We build the rear suspension of a light microcar and need a coilover shock absorber for it: coil spring and oil damper in one unit, one at each rear wheel.
It stands within 15° of upright, between the suspension arm below and the chassis above.

1. Volume and cost: 30,000 a year, at a works cost of no more than €16 each.
2. Mounting: an M12 bolt below and an M10 bolt above, parallel, 425 ± 3 mm apart at full extension. The bracket jaws are 32 mm apart and clamp the eye. They reach 20 mm from the bolt's centre towards the damper, and the bracket's back wall is 20 mm behind the bolt.
3. The arm rocks each eye by up to 8° either way. Nobody will grease it.
4. Room: a cylinder 80 mm across, round the line between the bolts.
5. Mass: no more than 2.2 kg, ready to fit.
6. Ride: a laden corner puts 1,100 N on the unit. From there we need at least 40 mm of bump before the end stop and 50 mm of droop. Spring rate: 13 to 17 N/mm.
7. Peak loads: 3,000 N in compression and 1,500 N in tension as the wheel drops. Both ends of travel must be cushioned.
8. Damping at 0.42 m/s (100 mm stroke at 80 rpm on the test bench): 500 to 1,000 N in rebound, and two to four times the bump force, with the oil anywhere from 40 to 100 °C.
9. Service: water, salt and grit, air from −20 to 40 °C, 60,000 km without an oil leak. A worn unit is replaced whole; no adjustment or refilling is wanted.
10. The maker is a mid-size chassis parts firm. It moulds rubber and plastics, works sheet and tube, welds, machines, paints and assembles. Its regular suppliers cast, forge, sinter, wind springs, heat treat, plate, and sell seals and fasteners.

## Design

**What the car asks**

1. **Travel sets the length.** The brief needs 90 mm of free travel and a cushion at each end, inside 425 mm between eyes. I plan 107.5 mm to first contact with the bump stop, then 10 mm of squash.

2. **Four load cases.** They are 1,100 N standing, 3,000 N in bump, 1,500 N topping out, and oil pressure. I allow 60 bar in the working cylinder.

**Where the displaced oil goes**

3. **Twin tube, not a gas-charged single tube.** The entering rod displaces 94.7 mm² × 107.5 mm = 10.2 ml. A single tube needs a floating piston and gas at about 20 bar. That gas pushes the rod out with 2 MPa × 94.7 mm² = 190 N and loads the rod seal all its life. The cost limit and the leak requirement both speak against it. The unit stands nearly upright, so a half-full reservoir round the cylinder works: at 15° the oil's surface tilts by 35 × tan 15° = 9 mm, some 100 mm above the intake. It holds about 40 ml of air, four times the rod's volume.

4. **Cylinder.** The inner tube is drawn S355, 26.9 outside and 24.9 bore, used as drawn. Its ends are bored to 25.1 for the plugs, which leaves 0.9 mm of wall: 6 MPa × 12.55 / 0.9 = 84 MPa at 60 bar.

**One valve pattern for both directions**

5. **Shared ports and discs.** Rebound works on the ring round the rod, 392 mm²; bump works on the rod's area, 94.7 mm². For 580 N and 215 N the pressures are 14.8 and 22.7 bar, both well under the 60 bar allowed. Piston and base valve can therefore share ports, seats, check discs, check springs and valve stops, which saves tools. Only the stacks differ:
   - piston: a bleed disc with eight notches and seven discs of 0.15 mm
   - base valve: a bleed disc with one notch and five discs of 0.25 mm; with 0.2 mm, hot oil would give only 125 N of bump, and rebound would be 530 / 125 = 4.2 times that

**The spring between stress and coil bind**

6. **Wire 7 mm, mean diameter 56 mm, 9.4 working coils.** The rate is 81,500 × 7⁴ / (8 × 56³ × 9.4) = 14.8 N/mm. Free length is 235 and fitted length 220, so the preload is 222 N. With the stop squashed 10 mm the force is 132.5 × 14.8 = 1,960 N and the corrected shear stress about 965 MPa.
   - 6 mm wire on the same diameter would reach about 1,500 MPa.
   - 8 mm wire on the same diameter needs 16 working coils, which are solid before full bump.
   - 8 mm wire on 64 mm, the widest that the room takes with play, adds 0.4 kg and breaks the mass limit.

   The 7 mm wire is shot-peened silicon-chromium spring steel.

7. **A rolled bead carries the lower seat.** A threaded collar only pays if the height is to be adjusted, and a welded seat adds a seam to an oil-tight tube. A bead 1.7 mm proud needs no extra piece. The seat drops on from above and the spring holds it there.

**Closing a unit that is never opened**

8. **Rolled rim, not a screwed cap.** Nobody refills it, so a thread in a 1.5 mm wall earns nothing. The mouth is bored to 36, and the remaining 1.05 mm is rolled in over a steel cap. At 60 bar the guide pushes up with 6 MPa × 400 mm² = 2,400 N. The cap bears on its steel rim: 2,400 N / 387 mm² = 6 MPa. The rod seal lies in a pocket 0.2 mm deeper than itself, so it carries no clamp load.

9. **The seal sees only reservoir pressure.** Oil that passes the guide bush drains through a 2 mm slanted hole to the reservoir.

**Eyes that fit the brackets**

10. **Rubber bushes.** They twist instead of sliding, so they need no grease. The eye rings are 34.9 mm tube, 17.5 mm in radius against the 20 mm allowed. The upper spring seat starts 25.5 mm from its bolt. The jaws stand 16 mm either side of the damper's axis, where the seat's edge is √(31.75² − 16²) = 27.4 mm out. Rocked by 8°, it comes to 25.5 × cos 8° − 27.4 × sin 8° = 21.4 mm. That clears the jaws' 20 mm only if the rubber gives less than 1.4 mm under load, which is to be worked out; failing that, spring and seats must sit lower.

11. **The upper eye screws on.** Bump stop, spring and seat must pass over the rod first, and welding an eye on after that would heat the seal. A cold-formed boss on an M8 × 1 stud avoids this. Its socket takes bending on the full rod.

12. **Solid rod, 10.98 mm over chrome.** It is C45, hardened to 56 HRC with 20 µm of chrome, against grit. The rod weighs under 0.2 kg, so boring it hollow would save little.

**Making**

- Outer tube, eye rings, sleeves, inner tube: sawn from stock tube. The tubes that get welded are S235, the others S355.
- Base cup and spring seats: blanked and drawn from 3.04 mm sheet, with generous bends.
- Eye boss, valve stops: cold formed from C10C wire, with no undercuts.
- Piston, base valve, guide: pressed and sintered, so the valve ports run along the axis; the guide's slanted drain is drilled. Seats are ground, grooves turned, pores closed by steam.
- Discs: stamped from hardened strip and tumbled. Top cap and stop collar: stamped from S355 sheet.
- Spring: cold coiled and powder coated.
- Rod: turned, milled, induction hardened, ground, chromed and polished.
- Bushes and bump stop: moulded natural rubber. One bush mould takes both sleeves, which differ only in bore.
- Rebound buffer: moulded TPU. Piston band: PTFE tube, hot formed in place.
- Bought: guide bush, rod seal, O-ring, M6 bolt, nuts, backing washers.

**Assembly**

1. Weld the lower ring to the cup and the cup to the tube; leak test and paint. Weld the boss to the upper ring, tap and paint.
2. Press a bush, moulded on its sleeve, into the upper ring once the paint is baked.
3. Build the base valve on its bolt and press the inner tube onto it.
4. Swage the collar onto the rod, stack the piston valve, lock the nut and add the buffer.
5. Fill the cylinder with about 85 ml of oil, insert the rod and press in the guide with its bush, seal and O-ring. The base valve's feet stand on a ring anvil, so no press force reaches the eye's weld.
6. Put about 45 ml in the shell, lower the cylinder in, add the cap, bleed, roll the rim and test the damping. Then press the other bush into the lower ring.
7. Fit body seat, bump stop, spring and rod seat. Hold the rod seat 20 mm down and screw on the eye with 20 Nm against a spanner on the rod's flats.

**Check against the brief**

1. Cost: not costed; parts and labour at 30,000 a year must be added up against €16 before release. The twin tube, stock tubes, shared valve parts and single bush mould serve it.
2. Mounting: sizes met as drawn. 425 mm; bores 12.2 and 10.2; sleeves 32 long. The length's tolerances have yet to be summed against ±3 mm. The upper seat's clearance from the jaws is open, as in point 10 above, and so is the clamping of the lower sleeve, as below.
3. Rocking: to be tested. At 8° the rubber shears by 44% at the sleeve.
4. Room: met. The seats are 63.5 across. The upper seat's hub lets the spring shift 3.8 mm, which makes 71 mm of the 80 allowed.
5. Mass: met. 1.8 kg dry and 0.11 kg of oil, against 2.2 kg.
6. Ride: met. 1,100 / 14.8 − 15 = 59 mm of droop (50 needed) and 48 mm of bump (40 needed); 14.8 N/mm, within 13 to 17.
7. Peak loads: to be tested. The base cup is estimated at 136 MPa. The bump stop must supply 3,000 − 1,960 = 1,040 N at 10 mm of squash; 13 mm then remain between rod and base valve bolt, and the boss would meet the cap 1 mm earlier. The buffer cushions topping out, where it carries the pull and the spring's preload: 1,500 + 222 = 1,720 N.
8. Damping: to be tested. Estimates are 580 and 215 N warm, a ratio of 2.7, and 530 and 180 N hot, a ratio of 2.9. The bump forces are scaled from 150 and 125 N with base valve discs of 0.2 mm. Discs of 0.25 mm make the stack (0.15³ + 5 × 0.25³) / (0.15³ + 5 × 0.2³) = 1.88 times as stiff. At 125 N the hot oil needs about 1.08 mm² of opening, 0.3 in the notch and 0.78 under the discs. At 1.44 times the pressure it needs 1.08 / √1.44 = 0.90 mm², and the stiffer stack opens 0.3 + 0.78 × 1.44 / 1.88 = 0.90 mm². Even if bump rose by the full 1.88 times, the ratio would be 580 / 282 = 2.06. The price is a firmer ride over bumps. The bench must confirm both forces at 40 and 100 °C.
9. Life, leakage and corrosion: to be tested.

Still open:
- The spring is highly stressed and depends on its peened wire. Its fatigue life must be calculated from the wire's data; if that falls short, it needs thicker wire on a wider coil, such as 7.5 mm on 60 mm, which adds about 0.2 kg.
- The lower sleeve's end face is only 98 mm². At 355 MPa it yields at 35 kN, less than a fully tightened M12 bolt can give. The buyer has yet to agree a torque that stays below this; failing that, the sleeve needs a thicker wall.
- The boss's flat nose meets a round ring, so the weld bridges up to 1.5 mm. Its strength must be proven, or the nose hollowed to fit the ring.

design.py (build123d, millimetres) builds the pieces and their assembly, and ends with product, the parts list, where each made piece names the folder of its shop programs. Its other words: bodies: what moves as one, the first standing still; joins: how the copies of a body hold; joints: a tree, each at 0 in the pose drawn; stops: copies that meet at the end of a range; springs: their two ends; order: each copy with the way it comes from, and how far; show: about six seconds of the product at work; stands: false if it is held, hung or bolted down; mounted: what a wall, door or bench holds; flexes: a piece that bends as the hinge; part_of: the larger machine; carries: the load of its use; yearly: how many are made in a year; spec: the ratings, loads, sizes and flows of such a product.

FILE: design.py
"""Rear coil-over shock absorber for a microcar: a twin-tube oil damper inside its spring.

Every round piece is built about its own z, which lies along the damper or along an eye.
Sizes named ..._X are distances along the damper from the centre of the body eye.

It holds 130 ml of ISO VG 15 damper oil: the inner tube is full, the reservoir round it half full. In bump the bypass disc
lifts and the rod's volume is driven through the base valve's stack; in rebound the intake disc lifts and the oil
above the piston is driven through the piston's stack. At 0.42 m/s that works out at 215 N and 580 N.
"""
from math import cos, radians, sin, tan

from build123d import *


# Eyes
SPAN = 425
EYE_ROLL = 40
RING_D, RING_WALL, RING_W, RING_EDGE = 34.925, 3, 26, 0.5  # 1 3/8 inch tube
RING_LEAD_IN = 1  # for the bush
BUSH_FLANGE_D, BUSH_W, BUSH_CROWN, BUSH_EDGE = 34, 30, 0.4, 0.7  # as moulded: in the ring it swells flush with its sleeve
BUSH_SQUEEZE, BUSH_LAND = 0.7, 12  # the middle of the waist is moulded so much a side over the ring's bore
BUSH_RELIEF = 1.5  # and its ends so much under, as room for the squeezed rubber and the folding flange
EYE_TWIST = 10  # degrees each way that the rubber gives as the arm swings
SLEEVE_D, SLEEVE_W, SLEEVE_CHAMFER = 17.462, 32, 0.6  # 11/16 inch tube
BODY_BORE, ROD_BORE = 12.2, 10.2  # for an M12 and an M10 bolt
BOSS_D, BOSS_NOSE_D, BOSS_COLLAR = 28, 14, 3  # the spring presses the rod seat against this collar
SHANK_D, SHANK_L = 17, 8  # the boss's shank passes through the seat
SOCKET_D, SOCKET_L, BOSS_THREAD = 11.05, 3, 19.5  # the socket grips the full rod, so the stud isn't bent

# Shell
TUBE_D, TUBE_WALL = 38.1, 1.5  # 1 1/2 inch tube
BODY_END_X = 258
BEAD_H, BEAD_RAMP, BEAD_FLANK = 1.8, 9, 35  # the rolled bead that carries the body seat
MOUTH_D, RIM_HOLE_D = 36, 30  # seat of the guide, and the rim rolled in over the cap
CUP_D, CUP_T, CUP_H, CUP_CONE, CUP_BEND = 40.2, 3.04, 16, 30, 5.5
PIP_R, PIP_ROOT_R, PIP_H = 9, 12, 6  # the cup's neck, to which the eye is welded

# Spring, seats and bump stop
SPRING_X, SPRING_L, SPRING_D, SPRING_WIRE, SPRING_COILS = 176.5, 220, 63, 7, 9.4
SPRING_TURN = 135  # where its first coil starts
SPRING_FREE = 235  # 14.8 N/mm, 220 N of preload
SEAT_D, SEAT_T, SEAT_BEND = 63.5, 3.04, 2.2
SEAT_HOLE_D, SEAT_COLLAR = TUBE_D + 0.6, 6
DISH_R, DISH_ROOT_R, DISH_H, DISH_HOLE_D = 17, 22, 5, SHANK_D + 0.3  # the rod seat's hub, which centres the spring
BUMP_D, BUMP_FOOT_D, BUMP_WAIST_D, BUMP_NOSE_D, BUMP_L = 33, 29, 25, 24, 27
BUMP_FOOT, BUMP_WAIST, BUMP_LOBE, BUMP_EDGE = 5, 8, 11, 1.5  # heights from the seat, and its rounding
BUMP_GRIP = 0.4  # its bore is so much under the rod
RECESS_D, RECESS_L = SHANK_D + 0.5, 5.5  # in its foot, for the boss's shank

# Rod
ROD_D = 10.94  # 11 f7 once chromed
ROD_X = 217  # shoulder at the piston's end
STEM_D, STEM_PITCH, STEM_L, STEM_THREAD = 6, 1, 31, 7.5  # M6; its thread ends inside the backing washer
STUD_D, STUD_PITCH, STUD_L, STUD_THREAD = 8, 1, 14, 8  # M8 x 1
CONE, NECK_D, NECK_R = 30, 6.6, 2  # the cone leads the seal on and seats in the boss; the neck relieves the thread
FLAT_AF, FLAT_L, FLAT_R, FLAT_DROP = 9, 5.5, 3.2, 7.5  # spanner flats under the bump stop, so far from the cone
TIP_CHAMFER, SHOULDER_CHAMFER = 0.7, 0.4
COLLAR_D, COLLAR_T, GROOVE_D = 20, 3.04, 10
BUFFER_D, BUFFER_TOP_D, BUFFER_L, BUFFER_FOOT = 20, 18, 8, 3
BUFFER_GRIP = 0.2  # the narrow end of its bore is so much under the rod

# Cylinder, guide and seal
INNER_D, BORE, INNER_L, LEAD_IN = 26.9, 24.9, 204.5, 0.2  # cylinder tube, its bore as drawn
PLUG_SEAT_D, PLUG_SEAT_L = 25.1, 5.5  # bored in both its ends
PLUG_D, PLUG_L = PLUG_SEAT_D + 0.03, 5  # guide and base valve are pressed into these seats
GUIDE_D, GUIDE_T, GUIDE_CHAMFER = MOUTH_D - 0.05, 15, 2.5  # the cap bears on its rim, steel on steel
GUIDE_EDGE = 0.5  # lead-in of its seats
DRAIN_D = 2
BEARING_ID, BEARING_D, BEARING_L = 11, 13, 12  # wrapped bush, seat H7
SEAL_D, SEAL_L, SEAL_LIP_GRIP, SEAL_RIM_GRIP = 26, 7, 0.6, 0.15  # seat H8, as ISO 6194
POCKET_L = SEAL_L + 0.2  # the seal lies in the guide, clear of the clamp
O_RING_ID, O_RING_CORD = 32, 2  # ISO 3601, between guide and outer tube
GLAND_D, GLAND_W, GLAND_LAND = 32.85, 2.65, 2.5  # its groove, and the land above it
CAP_D, CAP_HOLE_D, CAP_T = MOUTH_D - 0.3, 14, 2.28

# Valves: piston and base valve share their ports, seats and check valves
PISTON_D, PISTON_L = 23.4, 12
BAND_D, BAND_W = BORE - 0.06, 10
RIBS, RIB_D, RIB_W, RIB_PITCH = 3, 22.6, 1.3, 3  # they key the band to the piston
BASE_D, BASE_FLANGE, BASE_L = 30, 7, 11
FOOT_H, FOOT_GAP, FOOT_LAND = 1.4, 12, 0.2  # the feet are low enough for a punch's face to form
PUNCH_FLANK = 80  # of feet and galleries
VALVE_HOLE_D = 6.1
INNER_PORTS, OUTER_PORTS = (6, 2.2, 6), (12, 1.8, 9.3)  # count, size, radius: to the stack, to the check disc
INNER_GALLERY, OUTER_GALLERY, GALLERY_H = (4.5, 7.5), (8.1, 10.5), 0.6  # radii and depth
DISC_D, DISC_T, COMPRESSION_T = 16.5, 0.15, 0.25
NOTCH_W, NOTCH_R, PISTON_NOTCHES, BASE_NOTCHES = 2, 6.8, 8, 1  # in the bleed discs
REBOUND_DISCS, COMPRESSION_DISCS = 7, 5  # each behind a bleed disc
PIVOT_D, PIVOT_T = 8, 0.15  # each stack bends about it until the backing washer stops it
BACKING_D, BACKING_HOLE_D, BACKING_T = 18, 6.4, 1.6  # ISO 7093 M6
CHECK_D, CHECK_T, CHECK_LIFT = 22, 0.38, 1
WINDOW, WINDOW_CORNER = 9.2, 1  # the square's sides guide the check disc, its corners pass oil
CHECK_SPRING_D, CHECK_WIRE, CHECK_COILS, CHECK_SPRING_L, CHECK_FREE = 14.4, 0.9, 3, 7.5, 9.5
STOP_STEM_D, STOP_SHOULDER_D, STOP_PILOT_D, STOP_D, STOP_FLANGE = 9, 11, 12.2, 16, 1.5
BOLT_L, BOLT_SHANK, HEX_AF, HEAD_H = 30, 12, 10, 4  # ISO 4014 M6: its plain shank centres the discs
NUT_H = 5.2  # ISO 4032 M6

# Places that follow from the sizes
CUP_X = RING_D / 2
TUBE_X = CUP_X + CUP_H
RIM_T = (TUBE_D - MOUTH_D) / 2
CAP_X = BODY_END_X - RIM_T - CAP_T
GUIDE_X = CAP_X - GUIDE_T  # underside of its flange
SEAL_X = CAP_X - POCKET_L
GLAND_Z = GUIDE_T - GLAND_LAND - GLAND_W / 2
MOUTH_X = GUIDE_X - 2  # the guide never reaches this step, so the rim clamps the inner tube
INNER_X = GUIDE_X - INNER_L
BASE_X = INNER_X - BASE_FLANGE
FOOT_R = PIP_ROOT_R + (BASE_X - CUP_X - PIP_H - CUP_T / cos(radians(CUP_CONE))) / tan(radians(CUP_CONE))  # meets the cup
BUFFER_X = GUIDE_X - PLUG_L - BUFFER_L
COLLAR_X = BUFFER_X - COLLAR_T
STOP_L = CHECK_T + CHECK_SPRING_L + STOP_FLANGE
PISTON_X = ROD_X - STOP_L - PISTON_L
ROD_SEAT_X = SPRING_X + SPRING_L
BUMP_X = ROD_SEAT_X - DISH_H
BOSS_X = BUMP_X + SEAT_T - SHANK_L
BOSS_L = SPAN - RING_D / 2 - BOSS_X
ROD_L = BOSS_X + SOCKET_L - ROD_X  # from the piston's shoulder to the cone
FLAT_Z = ROD_L - FLAT_DROP
TRAVEL = BUMP_X - BUMP_L - CAP_X - CAP_T  # until the bump stop lands
AXIS_Z = SEAT_D / 2


def on_cone(d):
    """How far past the rod's full diameter its cone is d across."""
    return (ROD_D - d) / 2 / tan(radians(CONE))


# The two flanks of the rod's neck would meet at this diameter
NECK_POINT_D = NECK_D - 2 * NECK_R * (1 / cos(radians(CONE)) - 1)

# Pressed pieces: one face as (radius, z) corners, from the middle outward
CUP_FACE = [(0, 0), (PIP_R, 0), (PIP_ROOT_R, PIP_H),
            (CUP_D / 2, PIP_H + (CUP_D / 2 - PIP_ROOT_R) * tan(radians(CUP_CONE))), (CUP_D / 2, CUP_H)]
BODY_SEAT_FACE = [(SEAT_HOLE_D / 2, SEAT_COLLAR), (SEAT_HOLE_D / 2, -SEAT_T), (SEAT_D / 2, -SEAT_T)]
ROD_SEAT_FACE = [(0, -DISH_H), (DISH_R, -DISH_H), (DISH_ROOT_R, 0), (SEAT_D / 2, 0)]
SEAT_RADIUS = SEAT_T + SEAT_BEND

# Cold-formed pieces: their faces as (radius, z) corners
BOSS_CORE = STUD_D - STUD_PITCH
BOSS_SOCKET = [(BOSS_CORE / 2, SOCKET_L + on_cone(BOSS_CORE)), (SOCKET_D / 2, SOCKET_L + on_cone(SOCKET_D)), (SOCKET_D / 2, 0)]
BOSS_OUTSIDE = [(SHANK_D / 2, 0), (SHANK_D / 2, SHANK_L), (BOSS_D / 2, SHANK_L), (BOSS_D / 2, SHANK_L + BOSS_COLLAR),
                (BOSS_NOSE_D / 2, BOSS_L)]
STOP_OUTSIDE = [(STOP_STEM_D / 2, 0), (STOP_STEM_D / 2, CHECK_T + CHECK_LIFT), (STOP_SHOULDER_D / 2, CHECK_T + CHECK_LIFT),
                (STOP_PILOT_D / 2, STOP_L - STOP_FLANGE), (STOP_D / 2, STOP_L - STOP_FLANGE), (STOP_D / 2, STOP_L)]

# Holes through piston and base valve, as (x, y, diameter)
VALVE_HOLES = [(0, 0, VALVE_HOLE_D)] + [
    (port.position.X, port.position.Y, d)
    for count, d, r in (INNER_PORTS, OUTER_PORTS) for port in PolarLocations(r, count, start_angle=180 / count)]

# The guide's drain runs square to its chamfer, up into the seal's pocket
DRAIN = Plane(((GUIDE_D - GUIDE_CHAMFER) / 2, 0, GUIDE_CHAMFER / 2), z_dir=(1, 0, -1))


def make_ring(outside, inside, length):
    """A washer, disc or tube that stands on z = 0."""
    with BuildPart() as ring:
        with BuildSketch():
            Circle(outside / 2)
            Circle(inside / 2, mode=Mode.SUBTRACT)
        extrude(amount=length)
    return ring.part


def make_pressing(face, radius, thickness):
    """A round shell of sheet, with its metal to the left of the face."""
    with BuildPart() as shell:
        with BuildSketch(Plane.XZ):
            with BuildLine():
                FilletPolyline(*face, radius=radius)
                offset(amount=thickness, side=Side.LEFT)
            make_face()
        revolve(axis=Axis.Z)
    return shell.part


def make_eye_ring():
    with BuildPart() as ring:
        Cylinder(RING_D / 2, RING_W)
        chamfer(edges().filter_by(GeomType.CIRCLE), RING_EDGE)
        Hole(RING_D / 2 - RING_WALL)
        chamfer(edges().filter_by(GeomType.CIRCLE).group_by(SortBy.RADIUS)[0], RING_LEAD_IN)
    return ring.part


def make_eye_bush():
    """As moulded on its sleeve, before it is squeezed into the ring."""
    bore, ring = SLEEVE_D / 2, RING_D / 2 - RING_WALL
    with BuildPart() as bush:
        with BuildSketch(Plane.XZ):
            Polygon((bore, 0), (ring + BUSH_SQUEEZE, 0), (ring + BUSH_SQUEEZE, BUSH_LAND / 2), (ring - BUSH_RELIEF, RING_W / 2),
                    (BUSH_FLANGE_D / 2, RING_W / 2), (BUSH_FLANGE_D / 2, BUSH_W / 2 - BUSH_CROWN), (bore, BUSH_W / 2), align=None)
            fillet(vertices().group_by(Axis.X)[-1], BUSH_EDGE)
            mirror(about=Plane.XZ)
        revolve(axis=Axis.Z)
    return bush.part


def make_sleeve(bore):
    with BuildPart() as sleeve:
        Cylinder(SLEEVE_D / 2, SLEEVE_W)
        Hole(bore / 2)
        chamfer(edges().filter_by(GeomType.CIRCLE).group_by(SortBy.RADIUS)[0], SLEEVE_CHAMFER)
    return sleeve.part


def make_body_sleeve():
    return make_sleeve(BODY_BORE)


def make_rod_sleeve():
    return make_sleeve(ROD_BORE)


def make_eye_boss():
    with BuildPart() as boss:
        with BuildSketch(Plane.XZ):
            Polygon(*BOSS_SOCKET, *BOSS_OUTSIDE, (BOSS_CORE / 2, BOSS_L), align=None)
            Rectangle(STUD_D / 2, BOSS_THREAD, align=Align.MIN, mode=Mode.SUBTRACT)
        revolve(axis=Axis.Z)
    return boss.part


def make_base_cup():
    return make_pressing(CUP_FACE, CUP_BEND, CUP_T)


def make_outer_tube():
    """As closed, with z = 0 at the centre of the body eye."""
    r, inside = TUBE_D / 2, TUBE_D / 2 - TUBE_WALL
    flank = radians(BEAD_FLANK)  # it touches the bend of the body seat
    root = SPRING_X + SEAT_BEND - SEAT_RADIUS * tan(flank / 2) + (SEAT_HOLE_D / 2 - r) / tan(flank)
    crest = root - BEAD_H / tan(flank)
    bead = [(0, crest - BEAD_RAMP), (BEAD_H, crest), (0, root)]
    with BuildPart() as tube:
        with BuildSketch(Plane.XZ):
            Polygon((inside, TUBE_X), (r, TUBE_X), *[(r + h, z) for h, z in bead],
                    (r, BODY_END_X), (RIM_HOLE_D / 2, BODY_END_X), (RIM_HOLE_D / 2, BODY_END_X - RIM_T),
                    (MOUTH_D / 2, BODY_END_X - RIM_T), (MOUTH_D / 2, MOUTH_X), (inside, MOUTH_X),
                    *[(inside + h, z) for h, z in reversed(bead)], align=None)
            fillet(vertices().filter_by_position(Axis.Y, crest - BEAD_RAMP - 1, root + 1), TUBE_WALL)
            fillet(vertices().group_by(Axis.Y)[-1].sort_by(Axis.X)[-1], TUBE_WALL)
        revolve(axis=Axis.Z)
    return tube.part


def make_body_seat():
    return make_pressing(BODY_SEAT_FACE, SEAT_RADIUS, SEAT_T)


def make_rod_seat():
    with BuildPart() as seat:
        add(make_pressing(ROD_SEAT_FACE, SEAT_RADIUS, SEAT_T))
        Hole(DISH_HOLE_D / 2)
    return seat.part


def make_spring():
    """The room that the coils take, as fitted."""
    return make_ring(SPRING_D, SPRING_D - 2 * SPRING_WIRE, SPRING_L)


def make_bump_stop():
    """Its foot lies on z = 0, its nose points to the body."""
    bore = (ROD_D - BUMP_GRIP) / 2
    nose = BUMP_L - (BUMP_D - BUMP_NOSE_D) / 2
    with BuildPart() as stop:
        with BuildSketch(Plane.XZ):
            Polygon((bore, 0), (bore, -BUMP_L), (BUMP_NOSE_D / 2, -BUMP_L), (BUMP_D / 2, -nose),
                    (BUMP_D / 2, -BUMP_LOBE), (BUMP_WAIST_D / 2, -BUMP_WAIST), (BUMP_FOOT_D / 2, -BUMP_FOOT),
                    (BUMP_FOOT_D / 2, 0), align=None)
            fillet(vertices().filter_by(lambda v: v.X > bore + 1), BUMP_EDGE)
        revolve(axis=Axis.Z)
        Hole(RECESS_D / 2, RECESS_L)
    return stop.part


def make_rod():
    """z = 0 at the shoulder that carries the piston."""
    neck, tip = ROD_L + on_cone(NECK_POINT_D), ROD_L + STUD_L
    stud = neck + on_cone(NECK_POINT_D) - on_cone(STUD_D)
    with BuildPart() as rod:
        with BuildSketch(Plane.XZ):
            Polygon((0, -STEM_L), (STEM_D / 2, -STEM_L), (STEM_D / 2, 0), (ROD_D / 2, 0), (ROD_D / 2, ROD_L),
                    (NECK_POINT_D / 2, neck), (STUD_D / 2, stud), (STUD_D / 2, tip), (0, tip), align=None)
            fillet(vertices().sort_by_distance((NECK_POINT_D / 2, neck))[0], NECK_R)
            chamfer(vertices().sort_by_distance((ROD_D / 2, 0))[0], SHOULDER_CHAMFER)
            chamfer([vertices().group_by(Axis.Y)[end].sort_by(Axis.X)[-1] for end in (0, -1)], TIP_CHAMFER)
            with Locations((GROOVE_D / 2, COLLAR_X - ROD_X)):
                Rectangle(ROD_D, COLLAR_T, align=Align.MIN, mode=Mode.SUBTRACT)
        revolve(axis=Axis.Z)
        with BuildSketch(Plane.YZ):  # the flats run out in a radius, over which the seal's lips slide
            with Locations((0, FLAT_Z)), GridLocations(FLAT_AF + ROD_D, 0, 2, 1):
                RectangleRounded(ROD_D, FLAT_L + 2 * FLAT_R, FLAT_R)
        extrude(amount=ROD_D, both=True, mode=Mode.SUBTRACT)
    return rod.part


def make_collar():
    """As swaged into the rod's groove."""
    return make_ring(COLLAR_D, GROOVE_D, COLLAR_T)


def make_buffer():
    with BuildPart() as buffer:
        with BuildSketch(Plane.XZ):
            Polygon((ROD_D / 2, 0), (BUFFER_D / 2, 0), (BUFFER_D / 2, BUFFER_FOOT), (BUFFER_TOP_D / 2, BUFFER_L),
                    ((ROD_D - BUFFER_GRIP) / 2, BUFFER_L), align=None)
        revolve(axis=Axis.Z)
    return buffer.part


def make_inner_tube():
    with BuildPart() as tube:
        add(make_ring(INNER_D, BORE, INNER_L))
        with Locations(Plane.XY.reverse(), Plane.XY.offset(INNER_L)):
            CounterSinkHole(PLUG_SEAT_D / 2, PLUG_SEAT_D / 2 + LEAD_IN, PLUG_SEAT_L, counter_sink_angle=90)
    return tube.part


def make_guide():
    """Its flange stands on z = 0; the bush sits in the plug's bore, the seal in the pocket above it."""
    floor = GUIDE_T - POCKET_L
    mouths = [(SEAL_D / 2, GUIDE_T), (BEARING_D / 2, floor), (GUIDE_D / 2, GUIDE_T)]
    with BuildPart() as guide:
        with BuildSketch(Plane.XZ):
            Polygon((BEARING_D / 2, -PLUG_L), (PLUG_D / 2, -PLUG_L), (PLUG_D / 2, 0), (GUIDE_D / 2 - GUIDE_CHAMFER, 0),
                    (GUIDE_D / 2, GUIDE_CHAMFER), (GUIDE_D / 2, GUIDE_T), (SEAL_D / 2, GUIDE_T), (SEAL_D / 2, floor),
                    (BEARING_D / 2, floor), align=None)
            chamfer([vertices().sort_by_distance(corner)[0] for corner in mouths], GUIDE_EDGE)
            with Locations((GLAND_D / 2, GLAND_Z)):
                Rectangle(GLAND_W, GLAND_W, align=(Align.MIN, Align.CENTER), mode=Mode.SUBTRACT)
        revolve(axis=Axis.Z)
        with Locations(DRAIN):  # from under the seal to the reservoir
            Hole(DRAIN_D / 2)
    return guide.part


def make_o_ring():
    with BuildPart() as ring:
        Torus((O_RING_ID + O_RING_CORD) / 2, O_RING_CORD / 2)
    return ring.part


def make_guide_bush():
    return make_ring(BEARING_D, BEARING_ID, BEARING_L)


def make_rod_seal():
    """At its free size: the case stands on z = 0, the sprung oil lip is below and the scraper lip above."""
    r, case = ROD_D / 2 - SEAL_LIP_GRIP, SEAL_D / 2 + SEAL_RIM_GRIP
    with BuildPart() as seal:
        with BuildSketch(Plane.XZ):
            Polygon((case - 1.5, 0), (case, 0), (case, SEAL_L), (r, SEAL_L), (r, 6.4), (r + 1.4, 5), (r, 2),
                    (r + 1.5, 0.5), (r + 2.3, 0.5), (r + 2.3, 4.5), (case - 1.5, 4.5), align=None)
            with Locations((r + 2.5, 2.3)):
                Circle(0.7)  # garter spring
        revolve(axis=Axis.Z)
    return seal.part


def make_top_cap():
    return make_ring(CAP_D, CAP_HOLE_D, CAP_T)


def make_valve_body(diameter, length):
    """Galleries, seats and ports: the disc stack lies under z = 0, the check disc on top."""
    with BuildPart() as body:
        with BuildSketch(Plane.XZ):
            Rectangle(diameter / 2, length, align=Align.MIN)
            for (r0, r1), z, turn in ((INNER_GALLERY, length, 180), (OUTER_GALLERY, length, 180),
                                      (INNER_GALLERY, 0, 0), ((OUTER_GALLERY[0], diameter), 0, 0)):
                with Locations(((r0 + r1) / 2, z)):
                    Trapezoid(r1 - r0, GALLERY_H, PUNCH_FLANK, rotation=turn, align=(Align.CENTER, Align.MIN), mode=Mode.SUBTRACT)
        revolve(axis=Axis.Z)
        for x, y, d in VALVE_HOLES:
            with Locations((x, y)):
                Hole(d / 2)
    return body.part


def make_piston_band():
    """As hot formed on the piston."""
    with BuildPart() as band:
        with BuildSketch(Plane.XZ):
            with Locations((PISTON_D / 2, PISTON_L / 2)):
                Rectangle((BAND_D - PISTON_D) / 2, BAND_W, align=(Align.MIN, Align.CENTER))
                with GridLocations(0, RIB_PITCH, 1, RIBS):
                    Rectangle(PISTON_D - RIB_D, RIB_W)
        revolve(axis=Axis.Z)
    return band.part

def make_piston():
    with BuildPart() as piston:
        add(make_valve_body(PISTON_D, PISTON_L))
        add(make_piston_band(), mode=Mode.SUBTRACT)
    return piston.part

def make_base_valve():
    """The soles of its feet lie flush with the lower seat, so one pass grinds them together."""
    toe = BASE_D / 2 - FOOT_LAND
    rise = (toe - FOOT_R) * tan(radians(CUP_CONE))
    with BuildPart() as valve:
        with BuildSketch(Plane.XZ):  # the flange, which centres itself on the cup's cone
            Polygon((PLUG_D / 2, 0), (FOOT_R, 0), (toe, rise), (BASE_D / 2, rise), (BASE_D / 2, BASE_FLANGE),
                    (PLUG_D / 2, BASE_FLANGE), align=None)
        revolve(axis=Axis.Z)
        with BuildSketch(Plane.XZ, Plane.YZ):  # two crossing gaps leave four feet
            Trapezoid(FOOT_GAP, FOOT_H, PUNCH_FLANK, align=(Align.CENTER, Align.MIN))
        extrude(amount=BASE_D, both=True, mode=Mode.SUBTRACT)
        add(make_valve_body(PLUG_D, BASE_L))
    return valve.part


def make_valve_disc():
    return make_ring(DISC_D, VALVE_HOLE_D, DISC_T)


def make_compression_disc():
    return make_ring(DISC_D, VALVE_HOLE_D, COMPRESSION_T)


def make_bleed_disc(notches):
    with BuildPart() as disc:
        add(make_valve_disc())
        with PolarLocations(NOTCH_R, notches, start_angle=90):
            Box(DISC_D, NOTCH_W, 1, align=(Align.MIN, Align.CENTER, Align.CENTER), mode=Mode.SUBTRACT)
    return disc.part


def make_piston_bleed_disc():
    return make_bleed_disc(PISTON_NOTCHES)


def make_base_bleed_disc():
    return make_bleed_disc(BASE_NOTCHES)


def make_pivot_shim():
    return make_ring(PIVOT_D, VALVE_HOLE_D, PIVOT_T)


def make_backing_washer():
    return make_ring(BACKING_D, BACKING_HOLE_D, BACKING_T)


def make_check_disc():
    with BuildPart() as disc:
        with BuildSketch():
            Circle(CHECK_D / 2)
            RectangleRounded(WINDOW, WINDOW, WINDOW_CORNER, mode=Mode.SUBTRACT)
        extrude(amount=CHECK_T)
    return disc.part


def make_check_spring():
    return make_ring(CHECK_SPRING_D, CHECK_SPRING_D - 2 * CHECK_WIRE, CHECK_SPRING_L)


def make_valve_stop():
    """Its stem guides the check disc, its shoulder ends the lift and its flange seats the spring."""
    with BuildPart() as stop:
        with BuildSketch(Plane.XZ):
            Polygon((VALVE_HOLE_D / 2, 0), *STOP_OUTSIDE, (VALVE_HOLE_D / 2, STOP_L), align=None)
        revolve(axis=Axis.Z)
    return stop.part


def make_bolt():
    with BuildPart() as bolt:
        with BuildSketch():
            RegularPolygon(HEX_AF / 2, 6, major_radius=False)
        extrude(amount=HEAD_H)
        with BuildSketch():
            Circle(STEM_D / 2)
        extrude(amount=-BOLT_L)
    return bolt.part


def make_lock_nut():
    with BuildPart() as nut:
        with BuildSketch():
            RegularPolygon(HEX_AF / 2, 6, major_radius=False)
        extrude(amount=NUT_H)
        Hole(STEM_D / 2)
    return nut.part


def at(x):
    """A piece on the damper's axis."""
    return Pos(x, 0, AXIS_Z) * Rot(Y=90)


def eye(x):
    """A piece on the axis of an eye."""
    return Pos(x, 0, AXIS_Z) * Rot(X=EYE_ROLL)


BASE_TOP_X, PISTON_TOP_X = BASE_X + BASE_L, PISTON_X + PISTON_L
BASE_SHIM_X = BASE_X - DISC_T - COMPRESSION_DISCS * COMPRESSION_T - PIVOT_T
PISTON_SHIM_X = PISTON_X - (1 + REBOUND_DISCS) * DISC_T - PIVOT_T
FLIP = Rot(X=180)

if __name__ == "__main__":
    assembly = Compound(children=[
        at(0) * make_outer_tube(),  # Outer tube-1
        at(CUP_X) * make_base_cup(),  # Base cup-1
        at(SPRING_X) * make_body_seat(),  # Body seat-1
        *[eye(x) * make_eye_ring() for x in (0, SPAN)],  # Eye ring
        *[eye(x) * make_eye_bush() for x in (0, SPAN)],  # Eye bush
        eye(0) * make_body_sleeve(),  # Body sleeve-1
        eye(SPAN) * make_rod_sleeve(),  # Rod sleeve-1
        at(BOSS_X) * make_eye_boss(),  # Eye boss-1
        at(SPRING_X) * Rot(Z=SPRING_TURN) * make_spring(),  # Spring-1
        at(ROD_SEAT_X) * make_rod_seat(),  # Rod seat-1
        at(BUMP_X) * make_bump_stop(),  # Bump stop-1
        at(ROD_X) * make_rod(),  # Rod-1
        at(COLLAR_X) * make_collar(),  # Collar-1
        at(BUFFER_X) * make_buffer(),  # Rebound buffer-1
        at(INNER_X) * make_inner_tube(),  # Inner tube-1
        at(GUIDE_X) * make_guide(),  # Rod guide-1
        at(SEAL_X - GUIDE_EDGE - BEARING_L) * make_guide_bush(),  # Guide bush-1
        at(SEAL_X) * make_rod_seal(),  # Rod seal-1
        at(GUIDE_X + GLAND_Z) * make_o_ring(),  # O-ring-1
        at(CAP_X) * make_top_cap(),  # Top cap-1
        at(BASE_X) * make_base_valve(),  # Base valve-1
        at(PISTON_X) * make_piston(),  # Piston-1
        at(PISTON_X) * make_piston_band(),  # Piston band-1
        *[at(x) * make_check_disc() for x in (BASE_TOP_X, PISTON_TOP_X)],  # Check disc
        *[at(x + CHECK_T) * make_check_spring() for x in (BASE_TOP_X, PISTON_TOP_X)],  # Check spring
        *[at(x) * make_valve_stop() for x in (BASE_TOP_X, PISTON_TOP_X)],  # Valve stop
        at(BASE_X - DISC_T) * make_base_bleed_disc(),  # Base bleed disc-1
        at(PISTON_X - DISC_T) * make_piston_bleed_disc(),  # Piston bleed disc-1
        *[at(BASE_X - DISC_T - (1 + k) * COMPRESSION_T) * make_compression_disc() for k in range(COMPRESSION_DISCS)],  # Compression disc
        *[at(PISTON_X - (2 + k) * DISC_T) * make_valve_disc() for k in range(REBOUND_DISCS)],  # Valve disc
        *[at(x) * make_pivot_shim() for x in (BASE_SHIM_X, PISTON_SHIM_X)],  # Pivot shim
        *[at(x - BACKING_T) * make_backing_washer() for x in (BASE_SHIM_X, PISTON_SHIM_X)],  # Backing washer
        at(BASE_SHIM_X - BACKING_T) * FLIP * make_bolt(),  # Valve bolt-1
        at(BASE_TOP_X + STOP_L) * make_lock_nut(),  # Lock nut-1
        at(PISTON_SHIM_X - BACKING_T) * FLIP * make_lock_nut(),  # Lock nut-2
    ])


def on_axis(x, r=0):
    return [x, 0, AXIS_Z + r]


def made(name, material, finish, **more):
    return {name: {"folder": name.lower().replace(" ", "_"), "material": material, "finish": finish, **more}}


def put(way, travel, *copies):
    return [{"put": [copy], "from": way, "travel": travel} for copy in copies]


UP, DOWN = [1, 0, 0], [-1, 0, 0]  # as the damper stands in the car
ACROSS = [0, -sin(radians(EYE_ROLL)), cos(radians(EYE_ROLL))]
COMPRESSION_STACK = [f"Compression disc-{1 + k}" for k in range(COMPRESSION_DISCS)]
REBOUND_STACK = [f"Valve disc-{1 + k}" for k in range(REBOUND_DISCS)]
ON_STEM = ["Valve stop-2", "Check spring-2", "Check disc-2", "@piston", "Piston bleed disc-1", *REBOUND_STACK,
           "Pivot shim-2", "Backing washer-2", "Lock nut-2"]

product = {
    "name": "Rear coil-over shock absorber",
    "yearly": 30000,
    "part_of": "microcar rear suspension",
    "stands": False,
    "mounted": ["Body sleeve-1"],  # to the arm; the rod sleeve is bolted too, to the chassis, and moves with it
    "pieces": {  # the oil fill is not listed
        **made("Outer tube", "mild steel S235", "black paint", set=True),
        **made("Base cup", "mild steel S235", "black paint"),
        **made("Body seat", "structural steel S355", "zinc steel"),
        **made("Eye ring", "mild steel S235", "black paint"),
        **made("Eye bush", "rubber NR", "black rubber"),
        **made("Body sleeve", "structural steel S355", "blackened steel"),
        **made("Rod sleeve", "structural steel S355", "blackened steel"),
        **made("Eye boss", "cold-heading steel C10C", "black paint",
               threads=[{"male": False, "d": STUD_D, "pitch": STUD_PITCH,
                         "from": [0, 0, SOCKET_L + on_cone(STUD_D)], "to": [0, 0, BOSS_THREAD]}]),
        **made("Spring", "spring steel", "black paint"),  # shot-peened silicon-chromium wire, powder coated
        **made("Rod seat", "structural steel S355", "zinc steel"),
        **made("Bump stop", "rubber NR", "black rubber"),
        **made("Rod", "steel C45", "chrome", threads=[
            {"male": True, "d": STEM_D, "pitch": STEM_PITCH, "from": [0, 0, -STEM_L], "to": [0, 0, STEM_THREAD - STEM_L]},
            {"male": True, "d": STUD_D, "pitch": STUD_PITCH, "from": [0, 0, ROD_L + STUD_L], "to": [0, 0, ROD_L + STUD_L - STUD_THREAD]}]),
        **made("Collar", "structural steel S355", "steel", set=True),
        **made("Rebound buffer", "TPU", "#e6dcc0 plastic"),
        **made("Inner tube", "structural steel S355", "steel"),
        **made("Rod guide", "sintered steel", "blackened steel"),
        **made("Top cap", "structural steel S355", "zinc steel"),
        **made("Base valve", "sintered steel", "blackened steel"),
        **made("Piston", "sintered steel", "blackened steel"),
        **made("Piston band", "PTFE", "dark grey plastic", set=True),
        **made("Check disc", "spring steel", "steel"),
        **made("Check spring", "spring steel", "steel"),
        **made("Valve stop", "cold-heading steel C10C", "steel"),
        **made("Base bleed disc", "spring steel", "steel", flexible=True),
        **made("Piston bleed disc", "spring steel", "steel", flexible=True),
        **made("Valve disc", "spring steel", "steel"),
        **made("Compression disc", "spring steel", "steel"),
        **made("Pivot shim", "spring steel", "steel"),
        "Guide bush": {"bought": "wrapped composite bush 11 x 13 x 12", "finish": "tin-plated steel", "grams": 3.4,
                       "material": "mild steel strip with sintered bronze and PTFE lining"},
        "Rod seal": {"bought": "shock absorber rod seal 11 x 26 x 7, NBR on steel, garter spring and scraper lip, 10 bar",
                     "material": "rubber NBR", "finish": "black rubber", "grams": 6},
        "O-ring": {"bought": f"ORING {O_RING_ID}x{O_RING_CORD}", "material": "rubber NBR"},
        "Backing washer": {"bought": "large or penny washer ISO7093 M6, 18 x 1.6, zinc steel", "material": "steel", "finish": "zinc steel", "grams": 2.8},
        "Valve bolt": {"bought": f"hexagon bolt ISO 4014 M6 x {BOLT_L}, 8.8", "material": "steel", "finish": "zinc steel", "grams": 8.7,
                       "threads": [{"male": True, "d": STEM_D, "pitch": STEM_PITCH, "from": [0, 0, -BOLT_SHANK], "to": [0, 0, -BOLT_L]}]},
        "Lock nut": {"bought": "ISO4032 M6"},
    },
    "bodies": {
        "body": ["Outer tube-1"],
        "rod": ["Rod-1", "Collar-1", "Rebound buffer-1", "Valve stop-2", "Check spring-2", "Piston-1", "Piston band-1", "Piston bleed disc-1",
                *REBOUND_STACK, "Pivot shim-2", "Backing washer-2", "Lock nut-2", "Bump stop-1", "Rod seat-1",
                "Eye boss-1", "Eye ring-2", "Eye bush-2"],
        "body sleeve": ["Body sleeve-1"],
        "rod sleeve": ["Rod sleeve-1"],
        "intake disc": ["Check disc-1"],
        "bypass disc": ["Check disc-2"],
    },
    "joins": [  # the weld beads are not drawn
        ["Eye ring-1", "Base cup-1", "weld"],  # projection weld, with a bead on each side
        ["Base cup-1", "Outer tube-1", "weld"],  # oil-tight MAG fillet on the cup's rim, both centred on a mandrel
        ["Eye ring-2", "Eye boss-1", "weld"],  # MAG fillet
        ["Eye bush-1", "Eye ring-1", "press"], ["Eye bush-1", "Body sleeve-1", "overmould"],  # vulcanised onto the sleeve
        ["Eye bush-2", "Eye ring-2", "press"], ["Eye bush-2", "Rod sleeve-1", "overmould"],
        ["Base valve-1", "Inner tube-1", "press"], ["Rod guide-1", "Inner tube-1", "press"],
        ["Guide bush-1", "Rod guide-1", "press"], ["Rod seal-1", "Rod guide-1", "press"],
        ["Outer tube-1", "Top cap-1", "crimp"],  # the rim clamps cap, guide, inner tube and base valve onto the cup
        ["Collar-1", "Rod-1", "crimp"],  # swaged into the groove
        ["Eye boss-1", "Rod-1", "glue"],  # screwed onto the cone, with thread locker in thread and socket
        ["Lock nut-1", "Valve bolt-1", "glue"], ["Lock nut-2", "Rod-1", "glue"],  # oil-proof thread locker, good to 180 C
        ["Piston band-1", "Piston-1", "crimp"],  # hot formed into the grooves in a sizing die
        ["Rebound buffer-1", "Rod-1", "press"], ["Bump stop-1", "Rod-1", "press"],
    ],
    "joints": [
        # Both stops are soft: the bump stop squashes 10 mm past this range, which leaves 13 mm over the base valve and as much
        # between the coils; the boss would land on the cap before either is used up.
        # The rod can also be turned in its guide to line the eyes up
        {"name": "bump", "type": "slide", "on": "body", "moves": "rod", "at": on_axis(GUIDE_X), "axis": DOWN, "range": [0, TRAVEL]},
        # The discs of both stacks are valves too: they bend off their seats and are given no joints
        {"name": "intake", "type": "slide", "on": "body", "moves": "intake disc", "at": on_axis(BASE_TOP_X), "axis": UP, "range": [0, CHECK_LIFT]},
        {"name": "bypass", "type": "slide", "on": "rod", "moves": "bypass disc", "at": on_axis(PISTON_TOP_X), "axis": UP, "range": [0, CHECK_LIFT]},
        {"name": "body eye", "type": "hinge", "on": "body", "moves": "body sleeve", "at": on_axis(0), "axis": ACROSS,
         "range": [-EYE_TWIST, EYE_TWIST], "flexes": "Eye bush-1"},
        {"name": "rod eye", "type": "hinge", "on": "rod", "moves": "rod sleeve", "at": on_axis(SPAN), "axis": ACROSS,
         "range": [-EYE_TWIST, EYE_TWIST], "flexes": "Eye bush-2"},
    ],
    "stops": [
        {"joint": "bump", "at": 0, "between": ["Rebound buffer-1", "Rod guide-1"]},
        {"joint": "bump", "at": TRAVEL, "between": ["Bump stop-1", "Top cap-1"]},
        {"joint": "intake", "at": 0, "between": ["Check disc-1", "Base valve-1"]},
        {"joint": "intake", "at": CHECK_LIFT, "between": ["Check disc-1", "Valve stop-1"]},
        {"joint": "bypass", "at": 0, "between": ["Check disc-2", "Piston-1"]},
        {"joint": "bypass", "at": CHECK_LIFT, "between": ["Check disc-2", "Valve stop-2"]},
    ],
    "springs": [
        {"copy": "Spring-1", "from": ["body", on_axis(SPRING_X)], "to": ["rod", on_axis(ROD_SEAT_X)]},
        {"copy": "Check spring-1", "from": ["intake disc", on_axis(BASE_TOP_X + CHECK_T)], "to": ["body", on_axis(BASE_TOP_X + STOP_L - STOP_FLANGE)]},
        {"copy": "Check spring-2", "from": ["bypass disc", on_axis(PISTON_TOP_X + CHECK_T)], "to": ["rod", on_axis(ROD_X - STOP_FLANGE)]},
    ],
    "order": [
        {"put": ["Base cup-1"]},
        *put(DOWN, 20, "Eye ring-1"),
        *put(UP, 20, "Outer tube-1"),
        {"group": "piston", "steps": [{"put": ["Piston-1"]}, *put(UP, 15, "Piston band-1")]},
        {"group": "rod", "steps": [  # held in soft jaws; nut: 6 Nm
            {"put": ["Rod-1"]}, *put(DOWN, 55, "Collar-1", *ON_STEM), *put(UP, 190, "Rebound buffer-1")]},
        {"group": "guide", "steps": [{"put": ["Rod guide-1"]}, *put(UP, 25, "Guide bush-1", "Rod seal-1", "O-ring-1")]},
        {"group": "cylinder", "steps": [  # a ring anvil under the base valve's feet takes both press fits, 1 kN each
            {"put": ["Valve bolt-1"]},
            *put(UP, 40, "Backing washer-1", "Pivot shim-1", *reversed(COMPRESSION_STACK), "Base bleed disc-1", "Base valve-1",
                 "Check disc-1", "Check spring-1", "Valve stop-1", "Lock nut-1", "Inner tube-1"),  # nut: 6 Nm
            *put(UP, 90, "@rod"),  # into the cylinder's oil fill
            *put(UP, 240, "@guide")]},  # over a fitting sleeve on stud and flats
        *put(UP, 250, "@cylinder", "Top cap-1"),  # into the reservoir's oil fill; then the rim is rolled in
        {"group": "body bush", "steps": [{"put": ["Body sleeve-1"]}, *put(ACROSS, 40, "Eye bush-1")]},
        *put(ACROSS, 40, "@body bush"),
        *put(UP, 240, "Body seat-1", "Bump stop-1", "Spring-1", "Rod seat-1"),
        {"group": "rod bush", "steps": [{"put": ["Rod sleeve-1"]}, *put(ACROSS, 40, "Eye bush-2")]},
        {"group": "rod eye", "steps": [
            {"put": ["Eye ring-2"]}, *put(DOWN, 20, "Eye boss-1"), *put(ACROSS, 40, "@rod bush")]},
        *put(UP, 25, "@rod eye"),  # 20 Nm against a spanner on the flats, which stand free while the seat is held 20 mm down
    ],
    "carries": [{"on": ["Rod sleeve-1"], "newtons": 1100, "way": DOWN}],  # a rear corner of the laden car
    "spec": {
        "size": [SPAN + RING_D, SEAT_D, SEAT_D],
        "grams": 1800,
        "loads": [{"joint": "bump", "newtons": 3000},  # hitting the bump stop
                  {"on": "Rod sleeve-1", "newtons": 1500, "way": UP, "at": on_axis(SPAN)},  # topping out
                  {"in": "Inner tube-1", "bar": 60}, {"in": "Outer tube-1", "bar": 2}],
        "flows": [{"of": "oil", "bar": 2, "in": on_axis(100, INNER_D / 2 + 2), "out": on_axis(100), "open": {"intake": CHECK_LIFT}, "bore": 4},
                  {"of": "oil", "bar": 60, "in": on_axis(100), "out": on_axis(ROD_X + 2, 9), "open": {"bypass": CHECK_LIFT}, "bore": 4.5}],
    },
    "show": [
        {"move": {"bypass": CHECK_LIFT}, "seconds": 0.1},
        {"move": {"bump": TRAVEL}, "seconds": 1.2},
        {"move": {"bypass": 0, "intake": CHECK_LIFT}, "seconds": 0.1},
        {"move": {"bump": 20}, "seconds": 1.8},
        {"move": {"bypass": CHECK_LIFT, "intake": 0}, "seconds": 0.1},
        {"move": {"bump": 60}, "seconds": 0.8},
        {"move": {"bypass": 0, "intake": CHECK_LIFT}, "seconds": 0.1},
        {"move": {"bump": 0}, "seconds": 1.6},
        {"move": {"intake": 0}, "seconds": 0.1},
    ],
}
